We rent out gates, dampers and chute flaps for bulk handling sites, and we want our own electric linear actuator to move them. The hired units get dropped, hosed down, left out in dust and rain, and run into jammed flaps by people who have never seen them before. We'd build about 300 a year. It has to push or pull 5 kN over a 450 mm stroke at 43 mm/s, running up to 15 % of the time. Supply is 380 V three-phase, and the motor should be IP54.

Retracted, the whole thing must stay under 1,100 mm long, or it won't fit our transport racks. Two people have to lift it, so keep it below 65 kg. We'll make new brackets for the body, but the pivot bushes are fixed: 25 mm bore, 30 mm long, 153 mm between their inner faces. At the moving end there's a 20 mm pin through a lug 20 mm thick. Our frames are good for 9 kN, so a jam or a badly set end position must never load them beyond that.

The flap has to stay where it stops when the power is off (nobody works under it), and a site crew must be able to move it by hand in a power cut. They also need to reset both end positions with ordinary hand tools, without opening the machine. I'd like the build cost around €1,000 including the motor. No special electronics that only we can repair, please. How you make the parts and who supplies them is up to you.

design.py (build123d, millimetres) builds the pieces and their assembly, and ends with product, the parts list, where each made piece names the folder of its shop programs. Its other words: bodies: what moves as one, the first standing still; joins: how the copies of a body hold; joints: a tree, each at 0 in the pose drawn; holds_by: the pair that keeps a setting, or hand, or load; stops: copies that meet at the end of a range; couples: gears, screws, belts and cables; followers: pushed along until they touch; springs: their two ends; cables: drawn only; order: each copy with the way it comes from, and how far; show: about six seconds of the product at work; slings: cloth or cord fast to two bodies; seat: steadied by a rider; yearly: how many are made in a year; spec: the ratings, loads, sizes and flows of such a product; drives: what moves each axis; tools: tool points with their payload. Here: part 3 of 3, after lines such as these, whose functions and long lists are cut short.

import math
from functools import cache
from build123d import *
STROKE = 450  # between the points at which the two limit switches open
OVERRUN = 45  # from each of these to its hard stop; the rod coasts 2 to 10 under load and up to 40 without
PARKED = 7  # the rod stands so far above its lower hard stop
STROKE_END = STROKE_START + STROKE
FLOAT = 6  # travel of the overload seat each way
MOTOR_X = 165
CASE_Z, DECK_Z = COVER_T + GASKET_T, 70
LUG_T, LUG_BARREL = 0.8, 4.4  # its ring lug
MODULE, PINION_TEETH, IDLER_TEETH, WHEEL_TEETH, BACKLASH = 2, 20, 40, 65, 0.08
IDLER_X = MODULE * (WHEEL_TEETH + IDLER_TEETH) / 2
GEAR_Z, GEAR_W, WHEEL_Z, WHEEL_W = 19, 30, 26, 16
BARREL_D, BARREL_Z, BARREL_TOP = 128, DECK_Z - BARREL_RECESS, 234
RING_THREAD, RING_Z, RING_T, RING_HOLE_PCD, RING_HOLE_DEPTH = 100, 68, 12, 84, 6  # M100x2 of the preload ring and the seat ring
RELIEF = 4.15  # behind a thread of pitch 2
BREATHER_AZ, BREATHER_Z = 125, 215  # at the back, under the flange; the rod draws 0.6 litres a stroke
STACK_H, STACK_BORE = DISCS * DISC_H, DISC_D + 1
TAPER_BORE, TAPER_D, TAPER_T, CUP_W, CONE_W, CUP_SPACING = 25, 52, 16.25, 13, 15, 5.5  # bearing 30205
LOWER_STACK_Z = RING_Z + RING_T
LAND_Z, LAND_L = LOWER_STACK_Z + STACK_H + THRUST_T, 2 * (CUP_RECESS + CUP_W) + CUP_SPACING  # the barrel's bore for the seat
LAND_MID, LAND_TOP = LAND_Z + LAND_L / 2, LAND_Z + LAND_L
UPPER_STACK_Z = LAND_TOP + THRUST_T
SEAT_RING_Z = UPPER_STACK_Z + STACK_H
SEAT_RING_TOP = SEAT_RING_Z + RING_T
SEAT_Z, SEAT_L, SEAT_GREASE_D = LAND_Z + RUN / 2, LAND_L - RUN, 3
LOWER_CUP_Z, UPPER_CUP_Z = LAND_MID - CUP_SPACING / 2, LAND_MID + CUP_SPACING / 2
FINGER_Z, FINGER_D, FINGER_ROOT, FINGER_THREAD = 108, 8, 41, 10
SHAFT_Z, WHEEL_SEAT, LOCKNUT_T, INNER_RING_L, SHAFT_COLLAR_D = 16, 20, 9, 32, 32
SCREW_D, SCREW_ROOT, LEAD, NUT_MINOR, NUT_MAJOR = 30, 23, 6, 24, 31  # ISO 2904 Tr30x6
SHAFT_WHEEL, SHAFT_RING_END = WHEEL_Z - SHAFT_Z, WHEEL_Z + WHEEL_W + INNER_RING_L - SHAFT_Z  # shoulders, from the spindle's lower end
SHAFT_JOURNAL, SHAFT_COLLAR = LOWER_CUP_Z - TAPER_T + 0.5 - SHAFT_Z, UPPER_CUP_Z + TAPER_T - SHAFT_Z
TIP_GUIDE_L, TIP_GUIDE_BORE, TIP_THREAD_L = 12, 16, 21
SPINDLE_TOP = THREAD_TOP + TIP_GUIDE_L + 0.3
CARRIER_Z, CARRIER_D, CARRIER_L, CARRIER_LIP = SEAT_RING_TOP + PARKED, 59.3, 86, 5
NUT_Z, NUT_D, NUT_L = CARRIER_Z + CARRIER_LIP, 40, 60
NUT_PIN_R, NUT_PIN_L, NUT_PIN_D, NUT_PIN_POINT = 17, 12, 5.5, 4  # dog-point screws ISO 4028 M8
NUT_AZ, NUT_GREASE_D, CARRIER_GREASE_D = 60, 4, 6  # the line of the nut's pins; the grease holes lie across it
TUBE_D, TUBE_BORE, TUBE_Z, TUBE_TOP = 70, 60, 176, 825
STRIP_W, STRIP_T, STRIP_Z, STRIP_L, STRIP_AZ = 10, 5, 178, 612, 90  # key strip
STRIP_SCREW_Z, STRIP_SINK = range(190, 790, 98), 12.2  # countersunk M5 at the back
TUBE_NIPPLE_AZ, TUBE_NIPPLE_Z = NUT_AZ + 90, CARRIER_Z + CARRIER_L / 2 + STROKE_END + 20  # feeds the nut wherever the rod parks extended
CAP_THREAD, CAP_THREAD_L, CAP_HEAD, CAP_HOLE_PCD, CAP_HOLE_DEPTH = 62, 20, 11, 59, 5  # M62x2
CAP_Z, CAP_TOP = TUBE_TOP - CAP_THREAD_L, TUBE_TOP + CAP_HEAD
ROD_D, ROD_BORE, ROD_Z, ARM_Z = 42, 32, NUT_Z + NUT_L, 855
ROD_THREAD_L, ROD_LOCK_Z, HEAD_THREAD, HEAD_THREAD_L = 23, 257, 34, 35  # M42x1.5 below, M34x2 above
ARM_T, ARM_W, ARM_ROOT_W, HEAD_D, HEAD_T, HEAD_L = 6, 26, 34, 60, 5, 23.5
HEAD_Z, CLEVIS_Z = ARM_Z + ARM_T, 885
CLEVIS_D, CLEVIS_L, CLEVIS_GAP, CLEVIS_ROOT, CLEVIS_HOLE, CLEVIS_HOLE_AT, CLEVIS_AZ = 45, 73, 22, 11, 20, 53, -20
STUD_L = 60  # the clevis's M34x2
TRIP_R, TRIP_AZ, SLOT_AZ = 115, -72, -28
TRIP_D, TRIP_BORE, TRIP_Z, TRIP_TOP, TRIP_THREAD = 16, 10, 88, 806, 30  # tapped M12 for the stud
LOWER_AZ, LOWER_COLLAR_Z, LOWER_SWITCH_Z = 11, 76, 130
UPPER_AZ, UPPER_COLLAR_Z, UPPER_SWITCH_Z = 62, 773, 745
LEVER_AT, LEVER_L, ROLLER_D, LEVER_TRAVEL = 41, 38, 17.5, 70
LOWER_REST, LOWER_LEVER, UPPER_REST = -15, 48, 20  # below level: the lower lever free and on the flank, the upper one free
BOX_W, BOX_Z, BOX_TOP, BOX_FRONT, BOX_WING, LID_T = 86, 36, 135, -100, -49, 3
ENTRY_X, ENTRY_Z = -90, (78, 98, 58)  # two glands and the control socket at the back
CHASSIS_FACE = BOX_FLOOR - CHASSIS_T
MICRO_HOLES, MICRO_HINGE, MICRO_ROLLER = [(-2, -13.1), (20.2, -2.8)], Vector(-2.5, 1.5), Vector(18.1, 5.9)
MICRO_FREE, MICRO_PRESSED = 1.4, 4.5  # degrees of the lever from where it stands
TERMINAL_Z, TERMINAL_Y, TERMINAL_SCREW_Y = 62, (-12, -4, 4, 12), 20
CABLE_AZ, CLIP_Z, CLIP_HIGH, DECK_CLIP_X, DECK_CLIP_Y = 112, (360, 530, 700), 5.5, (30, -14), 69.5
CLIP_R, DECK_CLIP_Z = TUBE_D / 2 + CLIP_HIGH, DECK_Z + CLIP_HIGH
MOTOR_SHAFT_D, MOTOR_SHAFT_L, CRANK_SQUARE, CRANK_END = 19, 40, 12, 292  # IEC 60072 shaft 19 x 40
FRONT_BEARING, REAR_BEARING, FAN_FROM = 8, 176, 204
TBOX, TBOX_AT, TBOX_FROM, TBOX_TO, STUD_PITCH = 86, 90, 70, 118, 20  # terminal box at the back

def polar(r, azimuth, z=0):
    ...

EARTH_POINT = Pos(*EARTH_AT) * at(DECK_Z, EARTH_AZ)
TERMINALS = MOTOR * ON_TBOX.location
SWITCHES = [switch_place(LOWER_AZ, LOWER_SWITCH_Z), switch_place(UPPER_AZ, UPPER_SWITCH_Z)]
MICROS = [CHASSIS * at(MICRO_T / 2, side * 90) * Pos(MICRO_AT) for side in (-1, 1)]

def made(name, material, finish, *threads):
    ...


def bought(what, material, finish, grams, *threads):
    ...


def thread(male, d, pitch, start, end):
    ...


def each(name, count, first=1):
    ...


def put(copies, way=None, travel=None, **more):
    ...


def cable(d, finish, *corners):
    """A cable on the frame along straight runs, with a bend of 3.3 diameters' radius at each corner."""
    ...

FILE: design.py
def on(place, *points):
    return [(place * Pos(p)).position for p in points]


S235, S355, C45, GEAR_STEEL, IRON, BRONZE = "mild steel S235", "structural steel S355", "steel C45", "alloy steel 42CrMo4", "cast iron", "phosphor bronze"
WHITE, BLACK, BLUE, BLACKENED, STEEL, ZINC = "#e6e6e2 paint", "#111113 paint", "#0b4fb5 paint", "blackened steel", "steel", "zinc steel"
MOTOR_NAME = "three-phase cage motor IEC 80 B5, 4 poles, 380 V 750 W 2 A, 1390 rpm, 5.1 N m, second shaft end, IP55 at both ends, with fan and thermal protector"
SWITCH_NAME = "roller-lever limit switch 1 NC 1 NO, 250 V 5 A, IP65, spring return, settable lever, moulded-in cable"
MICRO_NAME = "microswitch V-155, short roller lever, 250 V 15 A, spring return"
BELLOWS_NAME = "sewn round bellows of coated cloth with air vents, 116 x 76, 35 to 600 long"
SPINDLE_NAME = "trapezoidal lead screw ISO 2904 Tr30x6 7e, whirled and straightened, with machined ends"
STACK_NAME = "disc spring stack, 4 x DIN 2093 C 90 x 46 x 2.5 in series, free length 22.8, 5600 N at 18, 7900 N at 12"
TAPER_NAME = "tapered roller bearing 30205, 25 x 52 x 16.25"
X, Y, Z = Vector(1, 0, 0), Vector(0, 1, 0), Vector(0, 0, 1)
OUT, SLOT = polar(1, TRIP_AZ), polar(1, SLOT_AZ)
FRONTS = [polar(1, LOWER_AZ - 90), polar(1, UPPER_AZ - 90)]
ROTOR_PARTS = ["Motor rotor-1", "Motor shaft-1", "Motor fan-1", "Motor rear seal-1", *each("Motor bearing inner", 2)]
STATOR_PARTS = ["Motor flange-1", "Motor frame-1", "Motor shield-1", "Motor stator-1", "Motor winding-1", "Motor cowl-1",
                *each("Motor bearing outer", 2), "Motor seal-1", *each("Motor screw", 7), "Motor terminal box-1", "Motor terminal lid-1",
                "Motor terminal block-1", *each("Motor stud", 6), "Motor star link-1"]
THREAD_LOCKER = {  # of medium strength, so all of them come undone by hand tools
    "Gear case-1": [*each("Cover screw", 6), *each("Motor bolt", 4)], "Motor shaft-1": ["Pinion screw-1"],
    "Barrel-1": ["Preload ring-1", "Seat ring-1", *each("Barrel screw", 6), *each("Box screw", 2)],
    "Barrel flange-1": [*each("Flange bolt", 5), "Foot bolt-1"], "Sliding seat-1": ["Finger-1"], "Spindle-1": ["Tip screw-1"],
    "Outer tube-1": ["Guide cap-1"], "Key strip-1": each("Strip screw", len(STRIP_SCREW_Z)), "Nut carrier-1": ["Set screw-1", *each("Nut pin", 2)],
    "Open collar-1": ["Set screw-2"], "Top collar-1": ["Set screw-3"], "Trip stud-1": ["Trip rod thin nut-1", "Trip rod nut-1"],
    "Trip rod-1": ["Trip stud-1", *each("Dog screw", 2)], "Side box-1": each("Chassis screw", 4),
    "Lower switch plate-1": each("Switch screw", 4), "Upper switch plate-1": each("Switch screw", 4, 5),
}

# Cables
LIMIT_D, CORE_D, PHASE_D, LEAD_D = 6, 1.4, 2.8, 2
RED, CORE_BLUE, BROWN, GREY, EARTH = "#c0281e plastic", "#1f4fb0 plastic", "#6b4226 plastic", "#8a8c8e plastic", "#7fb31f plastic"
LOWER_GLAND_Z, UPPER_GLAND_Z, SOCKET_Z = ENTRY_Z
GLAND_END, SOCKET_END = BOX_W / 2 - 8, BOX_W / 2 - 1.5
WIRE_X = CHASSIS_FACE - 5
WAYS = [Vector(WIRE_X, y, TERMINAL_Z) for y in reversed(TERMINAL_Y)]
TABS = [p for place in MICROS for p in on(place, (27, -6.4, 1.5), (27, -13.4, 0))]  # NC and COM of the push switch, then of the pull switch
LIMIT_CABLES = [  # 2 x 0.75 mm2
    cable(LIMIT_D, "black rubber", *on(SWITCHES[0], (55, 0, 15), (98, 0, 15), (98, -41, 15)), (90, -76, 89), (74, -20, 89), (74, 25, 89),
          (52, DECK_CLIP_Y, DECK_CLIP_Z), (-29, DECK_CLIP_Y, DECK_CLIP_Z), (-62, 90, LOWER_GLAND_Z), (ENTRY_X, 90, LOWER_GLAND_Z),
          (ENTRY_X, GLAND_END, LOWER_GLAND_Z)),
    cable(LIMIT_D, "black rubber", *on(SWITCHES[1], (55, 0, 15), (98, 0, 15)), (20, 52, UPPER_SWITCH_Z), polar(CLIP_R, CABLE_AZ, UPPER_SWITCH_Z),
          polar(CLIP_R, CABLE_AZ, 330), (-58, 62, 275), (ENTRY_X, 88, 170), (ENTRY_X, 88, UPPER_GLAND_Z), (ENTRY_X, GLAND_END, UPPER_GLAND_Z)),
]
CONTROL_CORES = [cable(CORE_D, finish, *corners) for finish, *corners in (  # 0.34 mm2
    (BROWN, (ENTRY_X + 1, GLAND_END, LOWER_GLAND_Z + 1), WAYS[0] + Z * 17, WAYS[0] + Z * 3),
    (CORE_BLUE, (ENTRY_X - 1, GLAND_END, LOWER_GLAND_Z - 1), (-91, 11, 77), WAYS[1] + Z * 15, WAYS[1] + Z * 3),
    (BROWN, (ENTRY_X + 1, GLAND_END, UPPER_GLAND_Z - 1), (-90, 30.3, 97), (-93.5, 30.3, 82), (-93.5, 4, 82), WAYS[2] + Z * 19, WAYS[2] + Z * 3),
    (CORE_BLUE, (ENTRY_X - 1, GLAND_END, UPPER_GLAND_Z + 1), (-92.5, 30.4, 99), (-95.5, 30.4, 84), (-95.5, -3, 84), WAYS[3] + Z * 21, WAYS[3] + Z * 3),
    (GREY, WAYS[0] - Z * 3, WAYS[0] - Z * 13, (-88.3, 24, 49), (-88.3, 30, SOCKET_Z - 1.7), (-88.3, SOCKET_END, SOCKET_Z - 1.7)),
    (GREY, WAYS[2] - Z * 3, WAYS[2] - Z * 13, (-91.7, 5, 49), (-91.7, 24, 49), (-91.7, 30, SOCKET_Z - 1.7), (-91.7, SOCKET_END, SOCKET_Z - 1.7)),
    (RED, (-88.3, SOCKET_END, SOCKET_Z + 1.7), (-88.3, 35, SOCKET_Z + 1.7), (-86, 32.5, 66), (-86, 32.5, 87), TABS[1]),
    (RED, (-91.7, SOCKET_END, SOCKET_Z + 1.7), (-91.7, 35, SOCKET_Z + 1.7), (-95, 29, SOCKET_Z + 1.7), (-95, 27, 45), (-95, -24, 45), (-95, -33, 56),
     (-95, -33, 122), TABS[2]),
    (RED, WAYS[3] - Z * 3, WAYS[3] - Z * 14, (-98.3, -12, 48), (-98.3, TABS[0].Y, TABS[0].Z), TABS[0]),
    (RED, WAYS[1] - Z * 3, WAYS[1] - Z * 16, (WIRE_X, -24, 46), (WIRE_X, -33, 56), (WIRE_X, -33, 120), TABS[3]),
)]
MOTOR_CORES = [
    *[cable(PHASE_D, finish, *on(TERMINALS, *corners)) for finish, *corners in (
        (BROWN, (42, -3, 27), (31, -3, 27), (STUD_PITCH + 1.5, -9, 22)), ("black plastic", (42, -3, 33), (14, -3, 33), (1.5, -9, 24)),
        (GREY, (42, 3, 33), (-6, 3, 33), (1.5 - STUD_PITCH, -9, 24)), (EARTH, (42, 3, 27), (27, 3, 29), (29, 27, 24), (20, 32, 9)))],
    cable(PHASE_D, EARTH, *on(TERMINALS, (TBOX / 2 + 3, -25, 10), (TBOX / 2 + 28, -25, 10)),
          *on(EARTH_POINT, *[(r, 0, LUG_T + LUG_BARREL / 2) for r in (25, 9)])),
    *[cable(LEAD_D, RED, *on(TERMINALS, (x, -32, math.sqrt(55 ** 2 - x ** 2) - TBOX_FROM), (x, -32, 20), (x, -12, 20))) for x in (-STUD_PITCH, 0, STUD_PITCH)],
    *[cable(LEAD_D, "black plastic", *on(TERMINALS, (x, -33, math.sqrt(55 ** 2 - x ** 2) - TBOX_FROM), (x, -33, 21), (x, 2, 21), (stud_x, 8.2, 21)))
      for x, stud_x in ((-14, 1 - STUD_PITCH), (-6, -1), (14, STUD_PITCH - 1))],
    *[cable(CORE_D, "white plastic", *on(TERMINALS, (x, -33, math.sqrt(55 ** 2 - x ** 2) - TBOX_FROM), (x, -33, z), (33, -6.5, z), (42, -6.5, z)))
      for x, z in ((9, 29), (6, 31))],  # the thermal protector's two leads
]

product = {
    "name": "Parallel electric push rod, 5 kN x 450 mm",
    "yearly": 300,
    "pieces": {
        **made("Gear case", IRON, WHITE),
        **made("Bottom cover", S235, WHITE),
        **made("Cover gasket", "card", "#c9c6ba plastic"),  # oil-proof gasket fibre, which settles a tenth under the screws
        **made("Pinion", GEAR_STEEL, STEEL),
        **made("Idler", GEAR_STEEL, STEEL),
        **made("Wheel", GEAR_STEEL, STEEL),
        **made("Pinion washer", C45, STEEL),
        **made("Idler pin", C45, STEEL),
        **made("Idler spacer", C45, STEEL),
        **made("Barrel", S355, WHITE, thread(False, RING_THREAD, 2, 0, LOWER_STACK_Z - RELIEF - BARREL_Z),
               thread(False, RING_THREAD, 2, SEAT_RING_Z + RELIEF - BARREL_Z, SEAT_RING_TOP + 1 - BARREL_Z)),
        **made("Barrel flange", S355, WHITE),
        **made("Trunnion", S355, WHITE),
        **made("Preload ring", C45, STEEL, thread(True, RING_THREAD, 2, 0, RING_T)),
        **made("Seat ring", C45, STEEL, thread(True, RING_THREAD, 2, 0, RING_T)),
        **made("Thrust washer", C45, STEEL),
        **made("Sliding seat", IRON, "cast iron", {"male": False, "d": 5, "pitch": 0.8, "from": [-FINGER_ROOT, 0, FINGER_Z - SEAT_Z],
                                                   "to": [FINGER_THREAD - FINGER_ROOT, 0, FINGER_Z - SEAT_Z]}),
        **made("Finger", C45, STEEL, thread(True, 5, 0.8, 1.5 - FINGER_THREAD, -2)),
        **made("Nut", BRONZE, "bronze"),
        **made("Nut carrier", IRON, "cast iron", thread(False, ROD_D, 1.5, CARRIER_LIP + NUT_L + 2.15, CARRIER_L)),
        **made("Tip guide", "PA6", "#ece6d2 plastic"),
        **made("Outer tube", S235, WHITE, thread(False, CAP_THREAD, 2, CAP_Z - 4 - TUBE_Z, TUBE_TOP - TUBE_Z)),
        **made("Tube flange", S235, WHITE),
        **made("Key strip", S235, STEEL),
        **made("Guide cap", C45, BLACKENED, thread(True, CAP_THREAD, 2, 0, CAP_THREAD_L - RELIEF)),
        **made("Guide bush", BRONZE, "bronze"),
        **made("Push rod", C45, "chrome", thread(True, ROD_D, 1.5, 0, ROD_THREAD_L),
               thread(False, HEAD_THREAD, 2, ARM_Z - ROD_Z - HEAD_THREAD_L, ARM_Z - ROD_Z)),
        **made("Rod head", C45, WHITE, thread(False, HEAD_THREAD, 2, 0, HEAD_L)),
        **made("Clevis", C45, BLACK, thread(True, HEAD_THREAD, 2, -STUD_L, -RELIEF)),
        **made("Drive arm", S235, ZINC),
        **made("Trip rod", S235, BLACKENED, thread(False, 12, 1.75, TRIP_TOP - TRIP_Z - TRIP_THREAD, TRIP_TOP - TRIP_Z)),
        **made("Trip slider", "acetal (POM)", "black plastic"),
        **made("Trip bush", "acetal (POM)", "black plastic"),
        **made("Dog", S235, BLACK),
        **made("Upper dog", S235, BLACK),
        **made("Guide tube", S235, BLACK),
        **made("Collar", S235, BLACK),
        **made("Open collar", S235, BLACK),
        **made("Top collar", S235, BLACK),
        **made("Foot", S235, BLACK),
        **made("Stay", S235, BLACK),
        **made("Clamp cap", S235, BLACK),
        **made("Lower switch plate", S355, BLACK),
        **made("Upper switch plate", S355, BLACK),
        **made("Side box", "aluminium 6061-T6", WHITE),
        **made("Box lid", S235, WHITE),
        **made("Lid gasket", "foam", "#c9c6ba plastic"),  # both of closed-cell CR foam
        **made("Saddle gasket", "foam", "#c9c6ba plastic"),
        **made("Push chassis", S235, ZINC),
        **made("Pull chassis", S235, ZINC),
        "Spindle": bought(SPINDLE_NAME, C45, STEEL, 3300, thread(True, WHEEL_SEAT, 1, 0, SHAFT_WHEEL - 1),
                          thread(True, TAPER_BORE, 1.5, SHAFT_JOURNAL - 14, SHAFT_JOURNAL - 1.5),
                          thread(False, 10, 1.5, SPINDLE_TOP - SHAFT_Z, SPINDLE_TOP - SHAFT_Z - TIP_THREAD_L)),
        "Motor flange": bought(MOTOR_NAME, IRON, "#0a3a8c paint", 2900), "Motor frame": bought(MOTOR_NAME, IRON, BLUE, 3300),
        "Motor shield": bought(MOTOR_NAME, IRON, BLUE, 900),
        "Motor stator": bought(MOTOR_NAME, "electrical steel M400-50A", STEEL, 2900), "Motor winding": bought(MOTOR_NAME, "copper", "copper", 1100),
        "Motor rotor": bought(MOTOR_NAME, "electrical steel M400-50A", "aluminium", 1900),
        "Motor shaft": bought(MOTOR_NAME, C45, "#4a4238 paint", 1000, thread(False, 6, 1, -MOTOR_SHAFT_L, 16 - MOTOR_SHAFT_L)),
        "Motor fan": bought(MOTOR_NAME, "PP", "#14161c plastic", 70), "Motor cowl": bought(MOTOR_NAME, "steel DC01", BLUE, 400),
        "Motor bearing inner": bought(MOTOR_NAME, "bearing steel 100Cr6", STEEL, 35),
        "Motor bearing outer": bought(MOTOR_NAME, "bearing steel 100Cr6", STEEL, 70),

        "Motor rear seal": bought(MOTOR_NAME, "rubber NBR", "black rubber", 2),
        "Motor seal": bought(MOTOR_NAME, "rubber NBR", "black rubber", 8), "Motor screw": bought(MOTOR_NAME, S235, ZINC, 1.3),
        "Motor terminal box": bought(MOTOR_NAME, "aluminium A380", BLUE, 210,
                                     {"male": False, "d": 20, "pitch": 1.5, "from": [TBOX / 2, 0, 30], "to": [TBOX / 2 - 3.5, 0, 30]}),
        "Motor terminal lid": bought(MOTOR_NAME, "aluminium A380", BLUE, 80), "Motor terminal block": bought(MOTOR_NAME, "bakelite", "#6e2329 plastic", 25),
        "Motor stud": bought(MOTOR_NAME, "brass C360", "brass", 3), "Motor star link": bought(MOTOR_NAME, "brass C260", "brass", 3),
        "Limit switch": bought(SWITCH_NAME, "aluminium A380", "#3f4442 paint", 150),
        "Limit switch cover": bought(SWITCH_NAME, "aluminium A380", "#686d69 paint", 20),
        "Limit switch lever": bought(SWITCH_NAME, "stainless steel 304", ZINC, 20), "Limit switch roller": bought(SWITCH_NAME, "PA6", "black plastic", 2),
        "Microswitch": bought(MICRO_NAME, "PBT-GF30 V0", "black plastic", 6), "Microswitch lever": bought(MICRO_NAME, "stainless steel 304", STEEL, 1),
        "Terminal strip": bought("terminal strip, 4 ways, 2.5 mm2, 450 V 24 A", "PA6", "#ece6d2 plastic", 14),
        "Power socket": bought("keyed panel socket M20x1.5, 5 poles and earth, 400 V 16 A, IP67", "PA6-GF30 V0", "black plastic", 30,
                               thread(True, 20, 1.5, 0, -7)),
        "Control socket": bought("keyed panel socket M12, A-coded, 4 poles, 60 V 4 A, IP67", "brass C360", ZINC, 14, thread(True, 12, 1.5, 0, -7)),
        "Gland": {"bought": "GLAND M12", "finish": "#9a9c9a plastic"},
        "Cable clip": bought("self-adhesive cable clip for 6 mm, hollow base", "PA6", "white plastic", 1),
        "Deck clip": bought("self-adhesive cable clip for 6 mm, flat base", "PA6", "white plastic", 1),
        "Breather": bought("breather plug M10x1 with a sintered filter", "brass C360", "brass", 9, thread(True, 10, 1, 0, -7)),
        **{name: bought(BELLOWS_NAME, "fabric", "#1c1b1d fabric", grams)
           for name, grams in (("Bellows", 165), ("Bellows tube cuff", 2), ("Bellows rod cuff", 1))},
        "Tube cuff clamp": bought("stepless ear clamp 7 x 0.6, for 70 to 73", "stainless steel 304", BLACKENED, 7),
        "Rod cuff clamp": bought("stepless ear clamp 7 x 0.6, for 42 to 45", "stainless steel 304", BLACKENED, 4),
        "End cap": bought("push-on rubber cap for 25 tube, with a drain hole", "rubber EPDM", "black rubber", 8),
        "Wiper": bought("rod wiper ISO 6195 A, 42 x 50 x 5/8", "TPU", "#1f6f5c plastic", 4),
        "Grease nipple": bought("grease nipple DIN 71412 A M10x1", S235, WHITE, 10, thread(True, 10, 1, 0, -4.5)),
        "Needle bearing": bought("needle bearing HK 2516, 25 x 32 x 16", "bearing steel 100Cr6", STEEL, 27),
        "Needle bearing ring": bought("needle bearing inner ring IR 20 x 25 x 32", "bearing steel 100Cr6", STEEL, 43),
        "Taper bearing cup": bought(TAPER_NAME, "bearing steel 100Cr6", STEEL, 45),
        "Taper bearing cone": bought(TAPER_NAME, "bearing steel 100Cr6", STEEL, 105),
        "Idler bearing inner": {"bought": "BEARING 6203"}, "Idler bearing outer": {"bought": "BEARING 6203"},
        "Disc spring stack": bought(STACK_NAME, "spring steel", BLACKENED, 370),
        "Wheel locknut": bought("self-locking bearing nut KMK 4, M20x1", C45, STEEL, 30, thread(False, WHEEL_SEAT, 1, 0, LOCKNUT_T)),
        "Bearing locknut": bought("self-locking bearing nut KMK 5, M25x1.5", C45, STEEL, 40, thread(False, TAPER_BORE, 1.5, 0, LOCKNUT_T)),
        "Pinion key": bought("parallel key DIN 6885 A 6 x 6 x 32", C45, STEEL, 9), "Wheel key": bought("parallel key DIN 6885 A 6 x 6 x 14", C45, STEEL, 4),
        "Nut pin": bought("dog-point set screw ISO 4028 M8x12", "bolt steel 23MnB4", BLACKENED, 3, thread(True, 8, 1.25, 0, NUT_PIN_POINT - NUT_PIN_L)),
        "Dowel": {"bought": "ISO2338 6x14"}, "Strip screw": {"bought": "ISO10642 M5x10", "finish": WHITE},
        "Cover screw": {"bought": "ISO10642 M6x20"}, "Pinion screw": {"bought": "ISO4762 M6x16"}, "Barrel screw": {"bought": "ISO4762 M6x20"},
        "Tip screw": {"bought": "ISO4762 M10x20"}, "Tip washer": {"bought": "ISO7089 M10"}, "Set screw": {"bought": "ISO4026 M6x8", "finish": BLACKENED},
        "Flange bolt": {"bought": "ISO4017 M8x25", "finish": WHITE}, "Foot bolt": {"bought": "ISO4017 M8x35", "finish": BLACKENED},
        "Motor bolt": {"bought": "ISO4017 M10x30", "finish": BLACKENED}, "Motor washer": {"bought": "ISO7089 M10", "finish": BLACKENED},
        "Earth screw": {"bought": "ISO7045 M5x12"}, "Earth washer": bought("toothed lock washer DIN 6797 A 5.3", "spring steel", ZINC, 0.3),
        "Earth lug": bought("crimp ring lug M5 for 1.5 mm2", "copper", ZINC, 1),
        "Trip stud": {"bought": "ROD M12x100"}, "Dog screw": {"bought": "ISO4762 M4x35", "finish": BLACKENED},
        "Trip rod nut": {"bought": "ISO4032 M12"}, "Trip rod thin nut": {"bought": "ISO4035 M12"}, "Stud washer": {"bought": "ISO7089 M12"},
        "Collar screw": {"bought": "ISO4017 M6x16", "finish": BLACKENED}, "Collar nut": {"bought": "ISO4035 M6", "finish": BLACKENED},
        "Clamp bolt": {"bought": "ISO4017 M6x30", "finish": BLACKENED}, "Clamp nut": {"bought": "ISO7040 M6"},
        "Switch screw": {"bought": "ISO7045 M4x35"}, "Box screw": {"bought": "ISO4762 M5x16"}, "Chassis screw": {"bought": "ISO7045 M4x12"},
        "Microswitch screw": {"bought": "ISO7045 M3x14"}, "Terminal strip screw": {"bought": "ISO7045 M3x10"},
        "Lid screw": {"bought": "ISO7045 M4x12", "finish": WHITE},
    },
    "bodies": {
        "frame": ["Gear case-1"],
        "seat": ["Sliding seat-1", "Finger-1", *each("Taper bearing cup", 2)],
        "lower washer": ["Thrust washer-1"],
        "upper washer": ["Thrust washer-2"],
        "screw": ["Spindle-1", *each("Taper bearing cone", 2), "Bearing locknut-1", "Needle bearing ring-1", "Wheel-1", "Wheel key-1",
                  "Wheel locknut-1", "Tip guide-1", "Tip washer-1", "Tip screw-1"],
        "rod": ["Push rod-1", "Nut-1", "Nut carrier-1", *each("Nut pin", 2), "Set screw-1", "Drive arm-1", "Rod head-1", "Clevis-1",
                "Bellows rod cuff-1", "Rod cuff clamp-1", "Trip rod-1", "Trip slider-1", "Trip stud-1", "Trip rod nut-1", "Trip rod thin nut-1",
                *each("Stud washer", 2), "Dog-1", "Upper dog-1", *each("Dog screw", 2)],
        "idler": ["Idler-1", *each("Idler bearing outer", 2)],
        "rotor": [*ROTOR_PARTS, "Pinion-1", "Pinion key-1", "Pinion washer-1", "Pinion screw-1"],
        "lower lever": ["Limit switch lever-1", "Limit switch roller-1"],
        "upper lever": ["Limit switch lever-2", "Limit switch roller-2"],
        "push lever": ["Microswitch lever-1"],
        "pull lever": ["Microswitch lever-2"],
    },
    "joins": [
        *[[copy, "Barrel-1", "weld"] for copy in ("Barrel flange-1", *each("Trunnion", 2))],  # MAG fillet welds
        ["Tube flange-1", "Outer tube-1", "weld"],  # a fillet weld all round
        ["Foot-1", "Open collar-1", "weld"], ["Stay-1", "Top collar-1", "weld"],
        ["Lower switch plate-1", "Collar-1", "weld"], ["Upper switch plate-1", "Collar-2", "weld"],
        ["Needle bearing-1", "Gear case-1", "press"], ["Idler pin-1", "Gear case-1", "press"], *[[pin, "Gear case-1", "press"] for pin in each("Dowel", 3)],
        *[[ring, "Idler-1", "press"] for ring in each("Idler bearing outer", 2)], *[[ring, "Idler pin-1", "press"] for ring in each("Idler bearing inner", 2)],
        *[[cup, "Sliding seat-1", "press"] for cup in each("Taper bearing cup", 2)],
        *[[ring, "Spindle-1", "press"] for ring in (*each("Taper bearing cone", 2), "Needle bearing ring-1")], ["End cap-1", "Guide tube-1", "press"],
        # The dowels are m6 in H7, a light fit that grey iron bears; what keeps them is that they are shut in
        ["Pinion-1", "Motor shaft-1", "press"], ["Guide bush-1", "Guide cap-1", "press"], ["Wiper-1", "Guide cap-1", "snap"],
        ["Tube cuff clamp-1", "Bellows tube cuff-1", "crimp"], ["Bellows tube cuff-1", "Outer tube-1", "crimp"],  # the ear clamps are pinched shut
        ["Rod cuff clamp-1", "Bellows rod cuff-1", "crimp"], ["Bellows rod cuff-1", "Push rod-1", "crimp"],
        *[[copy, host, "glue"] for host, copies in THREAD_LOCKER.items() for copy in copies],
        *[[clip, "Outer tube-1", "glue"] for clip in each("Cable clip", 3)], *[[clip, "Gear case-1", "glue"] for clip in each("Deck clip", 2)],
        # The machined seats of the barrel, the tube flange and the motor are closed with flange sealant, which is not drawn
    ],
    # The trunnions and the clevis pivot in the plant's own brackets, so those two passive axes are faces here and no joints
    "joints": [
        {"name": "overload", "type": "slide", "on": "frame", "moves": "seat", "at": [0, 0, FINGER_Z], "axis": Z, "range": [-FLOAT, FLOAT], "holds_by": "load"},
        {"name": "lower washer", "type": "slide", "on": "frame", "moves": "lower washer", "at": [0, 0, LAND_Z], "axis": Z, "range": [-FLOAT, 0]},
        {"name": "upper washer", "type": "slide", "on": "frame", "moves": "upper washer", "at": [0, 0, LAND_TOP], "axis": Z, "range": [0, FLOAT]},
        {"name": "screw", "type": "hinge", "on": "seat", "moves": "screw", "at": [0, 0, UPPER_CUP_Z], "axis": Z},
        # The rod slides in the frame's tube and bush; it is listed on the seat because it floats with the screw
        {"name": "stroke", "type": "slide", "on": "seat", "moves": "rod", "at": [0, 0, CAP_Z], "axis": Z, "range": [-PARKED, STROKE_END + OVERRUN]},
        {"name": "idler", "type": "hinge", "on": "frame", "moves": "idler", "at": [IDLER_X, 0, GEAR_Z + GEAR_W / 2], "axis": Z},
        {"name": "motor", "type": "hinge", "on": "frame", "moves": "rotor", "at": [MOTOR_X, 0, DECK_Z + FRONT_BEARING], "axis": Z},
        {"name": "lower lever", "type": "hinge", "on": "frame", "moves": "lower lever", "at": on(SWITCHES[0], (0, 0, 28))[0], "axis": FRONTS[0],
         "range": [LOWER_REST - LOWER_LEVER, LOWER_REST + LEVER_TRAVEL - LOWER_LEVER]},
        {"name": "upper lever", "type": "hinge", "on": "frame", "moves": "upper lever", "at": on(SWITCHES[1], (0, 0, 28))[0], "axis": FRONTS[1],
         "range": [-LEVER_TRAVEL, 0]},
        *[{"name": name, "type": "hinge", "on": "frame", "moves": name, "at": on(place, MICRO_HINGE)[0], "axis": X, "range": [-MICRO_FREE, MICRO_PRESSED]}
          for name, place in zip(("push lever", "pull lever"), MICROS)],
    ],
    "stops": [
        {"joint": "overload", "at": -FLOAT, "between": ["Sliding seat-1", "Thrust washer-1"]},  # once that washer has landed on its ring
        {"joint": "overload", "at": FLOAT, "between": ["Sliding seat-1", "Thrust washer-2"]},
        {"joint": "lower washer", "at": -FLOAT, "between": ["Thrust washer-1", "Preload ring-1"]},
        {"joint": "lower washer", "at": 0, "between": ["Thrust washer-1", "Barrel-1"]},
        {"joint": "upper washer", "at": 0, "between": ["Thrust washer-2", "Barrel-1"]},
        {"joint": "upper washer", "at": FLOAT, "between": ["Thrust washer-2", "Seat ring-1"]},
        {"joint": "stroke", "at": -PARKED, "between": ["Nut carrier-1", "Seat ring-1"]},
        {"joint": "stroke", "at": STROKE_END + OVERRUN, "between": ["Nut carrier-1", "Guide cap-1"]},
    ],
    "couples": [
        {"follows": "screw", "drive": "stroke", "ratio": -360 / LEAD, "between": ["Spindle-1", "Nut-1"]},
        {"follows": "idler", "drive": "screw", "ratio": -WHEEL_TEETH / IDLER_TEETH, "between": ["Idler-1", "Wheel-1"]},
        {"follows": "motor", "drive": "idler", "ratio": -IDLER_TEETH / PINION_TEETH, "between": ["Pinion-1", "Idler-1"]},
    ],
    "followers": [
        {"joint": "lower lever", "between": ["Limit switch roller-1", "Dog-1"], "toward": -1},
        {"joint": "upper lever", "between": ["Limit switch roller-2", "Upper dog-1"], "toward": 1},
        {"joint": "lower washer", "between": ["Thrust washer-1", "Sliding seat-1"], "toward": 1},
        {"joint": "upper washer", "between": ["Thrust washer-2", "Sliding seat-1"], "toward": -1},
        {"joint": "push lever", "between": ["Microswitch lever-1", "Finger-1"], "toward": -1},
        {"joint": "pull lever", "between": ["Microswitch lever-2", "Finger-1"], "toward": -1},
    ],
    "springs": [
        {"copy": "Disc spring stack-1", "from": ["frame", [0, 0, LOWER_STACK_Z]], "to": ["lower washer", [0, 0, LOWER_STACK_Z + STACK_H]]},
        {"copy": "Disc spring stack-2", "from": ["upper washer", [0, 0, UPPER_STACK_Z]], "to": ["frame", [0, 0, SEAT_RING_Z]]},
    ],
    "slings": [["Bellows-1", "frame", "rod"]],  # the bellows unfold with the rod and are never drawn taut
    # Supply, from a cabinet of its own:
    #   380 V, three phases, 2 A (11 A at the start): isolator, phase-sequence relay, motor breaker set to 2 A, two interlocked reversing contactors, Power socket,
    #   1.5 mm2 cores, studs U1 V1 W1 of the motor in star. Earth goes from the same socket to the terminal box, and on to the gear case's own screw.
    #   24 V, 0.2 A: 1 A fuse, stop button, the phase relay's contact, the motor's thermal protector on two pins of the Power socket, then the Control socket with one loop of
    #   break contacts for each contactor's coil. Stop button, relay and protector drop both; each loop leaves the other way free.
    #   Pins 1 and 2, out: push overload switch, terminal strip, upper limit switch. Pins 3 and 4, in: pull overload switch, terminal strip, lower limit switch.
    "cables": [*LIMIT_CABLES, *CONTROL_CORES, *MOTOR_CORES],
    # 5.1 N m x 3.25 x 0.94 in the gears x 0.39 in the screw and its guides gives 6400 N. The overload switches open at 6500 N; against a dead stop
    # the springs then take 34 J, more than the drive and a 20 ms contactor bring them, and the thrust stays under 7900 N.
    # Rod and payload weigh 4960 N, and a start on the line asks 380 N more. The screw's 4 degrees lock against 6 of friction at rest;
    # a load that hangs over people or plant takes the brake motor. Duty S3 15 %, at which the nut gives off 50 W.
    "drives": [{"joint": "stroke", "by": ["Motor stator-1", "Motor rotor-1"], "rated": 6000, "peak": 7900, "speed": 43, "brake": False}],
    "tools": [{"on": "Clevis-1", "at": [0, 0, CLEVIS_Z + CLEVIS_HOLE_AT], "payload_kg": 500}],
    "order": [
        {"group": "housing", "steps": [put("Barrel-1"), put("Barrel flange-1", Z, 20), put("Trunnion-1", -Y, 20), put("Trunnion-2", Y, 20)]},
        put("@housing"), put(["Breather-1", "Grease nipple-3"], polar(1, BREATHER_AZ), 15),
        put("Thrust washer-1", -Z, 45), put("Disc spring stack-1", -Z, 40), put("Preload ring-1", -Z, 35),
        {"group": "screw", "steps": [
            put("Spindle-1"), put(["Taper bearing cone-2", "Taper bearing cup-2"], -Z, 150), put("Sliding seat-1", -Z, 170),
            put(["Taper bearing cone-1", "Taper bearing cup-1"], -Z, 120), put("Bearing locknut-1", -Z, 100)]},
        put("@screw", Z, 245), put("Thrust washer-2", Z, 665), put("Disc spring stack-2", Z, 660), put("Seat ring-1", Z, 655),
        {"group": "nut", "steps": [put("Nut carrier-1"), put("Nut-1", Z, 90),
                                   put("Nut pin-1", polar(1, NUT_AZ), 20), put("Nut pin-2", polar(-1, NUT_AZ), 20)]},
        put("@nut", Z, 630, lead=LEAD, at=[0, 0, NUT_Z]),
        put("Tip guide-1", Z, 20), put("Tip washer-1", Z, 10), put("Tip screw-1", Z, 30),
        put("Push rod-1", Z, 575), put("Set screw-1", -Y, 15),
        {"group": "tube", "steps": [put("Outer tube-1"), put("Tube flange-1", -Z, 100), put("Key strip-1", -Z, 625),
                                    put(each("Strip screw", len(STRIP_SCREW_Z)), polar(1, STRIP_AZ), 15)]},
        put("@tube", Z, 690), put(each("Flange bolt", 5), Z, 30), put("Grease nipple-2", polar(1, TUBE_NIPPLE_AZ), 15),
        {"group": "cap", "steps": [put("Guide cap-1"), put("Guide bush-1", -Z, 80), put("Wiper-1", Z, 15)]},
        put("@cap", Z, 115),
        {"group": "case", "steps": [put("Gear case-1"), put("Needle bearing-1", Z, 30), put("Dowel-3", Z, 20), put(each("Dowel", 2), -Z, 20),
                                    put("Grease nipple-1", Z, 15), put("Earth washer-1", Z, 10), put("Earth lug-1", Z, 10), put("Earth screw-1", Z, 15)]},
        put("@case", -Z, 80), put(each("Barrel screw", 6), -Z, 80), put("Needle bearing ring-1", -Z, 80),
        put("Wheel key-1", path=[[8, 0, 0], [0, 0, -50]]), put("Wheel-1", -Z, 50), put("Wheel locknut-1", -Z, 30),
        {"group": "idler", "steps": [
            put("Idler-1"), put(["Idler bearing inner-1", "Idler bearing outer-1"], -Z, 20), put("Idler spacer-1", Z, 30),
            put(["Idler bearing inner-2", "Idler bearing outer-2"], Z, 20), put("Idler pin-1", -Z, 60), put("Idler spacer-2", Z, 20)]},
        put("@idler", -Z, 70),
        {"group": "motor", "steps": [
            put([*STATOR_PARTS, *ROTOR_PARTS]), put("Power socket-1", -X, 20), put("Pinion key-1", X, 15),
            put("Pinion-1", -Z, 50), put("Pinion washer-1", -Z, 20), put("Pinion screw-1", -Z, 30)]},
        put("@motor", path=[[0, 0, 60], [200, 0, 0]]),
        *[put(each(name, 2, first), path=[[0, 0, lift], [0, side * 110, 0]])
          for name, lift in (("Motor washer", 5), ("Motor bolt", 34)) for first, side in ((1, 1), (3, -1))],
        put("Cover gasket-1", -Z, 20), put("Bottom cover-1", -Z, 20), put(each("Cover screw", 6), -Z, 30),
        put("Saddle gasket-1", -X, 40), put("Side box-1", -X, 50), put(each("Box screw", 2), -X, 50), put("Finger-1", -X, 75),
        *[{"group": way.lower(), "steps": [put(f"{way} chassis-1"), put([f"Microswitch-{k + 1}", f"Microswitch lever-{k + 1}"], -X, 15),
                                           put(each("Microswitch screw", 2, 2 * k + 1), -X, 20)]} for k, way in enumerate(("Push", "Pull"))],
        put("@push", -X, 30), put("@pull", -X, 30), put(each("Chassis screw", 4), -X, 30),
        put("Terminal strip-1", -X, 25), put(each("Terminal strip screw", 2), -X, 25), put([*each("Gland", 2), "Control socket-1"], Y, 20),
        put("Lid gasket-1", -X, 10), put("Box lid-1", -X, 10), put(each("Lid screw", 4), -X, 20),
        {"group": "foot", "steps": [put("Open collar-1"), put("Foot-1", -OUT, 20)]},
        {"group": "stay", "steps": [put("Top collar-1"), put("Stay-1", -OUT, 20)]},
        {"group": "lower holder", "steps": [put("Collar-1"), put("Lower switch plate-1", polar(1, LOWER_AZ), 20)]},
        {"group": "upper holder", "steps": [put("Collar-2"), put("Upper switch plate-1", polar(1, UPPER_AZ), 20)]},
        *[{"group": f"collar screw {k}", "steps": [put(f"Collar screw-{k}"), put(f"Collar nut-{k}", polar(1, azimuth), 15)]}
          for k, azimuth in ((1, LOWER_AZ), (2, UPPER_AZ))],
        {"group": "trip rod", "steps": [put("Trip rod-1"), put("Trip slider-1", -Z, 35), put("Trip stud-1", Z, 30)]},
        {"group": "limit gear", "steps": [
            put("Guide tube-1"), put("@foot", -Z, 245), put("Set screw-2", -SLOT, 15), put("@lower holder", -Z, 90), put("@upper holder", Z, 90),
            put("@collar screw 1", polar(-1, LOWER_AZ), 20), put("@collar screw 2", polar(-1, UPPER_AZ), 20),
            put("End cap-1", -Z, 20), put("@trip rod", Z, 740), put("Trip bush-1", Z, 110), put("@stay", Z, 110),
            put("Set screw-3", polar(1, TRIP_AZ - 90), 15), put("Trip rod thin nut-1", Z, 50), put("Stud washer-1", Z, 40),
            put(["Dog-1", "Upper dog-1"], SLOT, 40), put(each("Dog screw", 2), SLOT, 50),
            *[put([f"Limit switch{part}-{k + 1}" for part in ("", " cover", " lever", " roller")], FRONTS[k], 50) for k in (0, 1)],
            *[put(each("Switch screw", 4, 4 * k + 1), FRONTS[k], 45) for k in (0, 1)]]},
        put("@limit gear", OUT, 120), put("Foot bolt-1", Z, 40), put("Clamp cap-1", -OUT, 50), put(each("Clamp bolt", 2), OUT, 35),
        put(each("Clamp nut", 2), -OUT, 15),
        put("Tube cuff clamp-1", Z, 80), put(["Bellows-1", "Bellows tube cuff-1", "Bellows rod cuff-1"], Z, 80), put("Rod cuff clamp-1", Z, 20),
        put("Drive arm-1", Z, 40), {"group": "clevis", "steps": [put("Clevis-1"), put("Rod head-1", -Z, 65)]}, put("@clevis", Z, 45),
        put("Stud washer-2", Z, 30), put("Trip rod nut-1", Z, 30),
        put(each("Cable clip", 3), polar(1, CABLE_AZ), 15), put(each("Deck clip", 2), Y, 20),
    ],
    "show": [{"move": {"stroke": STROKE_END + 10}, "seconds": 3, "steady": True}, {"move": {"stroke": 0}, "seconds": 3, "steady": True}],
    "spec": {
        "grams": 57000,
        "size": [None, None, CLEVIS_Z + CLEVIS_L], "volts": 380, "watts": 750, "ip": 54,
        "work": [{"drive": "motor", "by": "motor", "out": "stroke", "travel": STROKE, "newtons": 5000, "rated": 5100}],
        "loads": [{"on": "Clevis-1", "newtons": 7900, "way": [0, 0, way], "at": [0, 0, CLEVIS_Z + CLEVIS_HOLE_AT]} for way in (-1, 1)],
    },
}
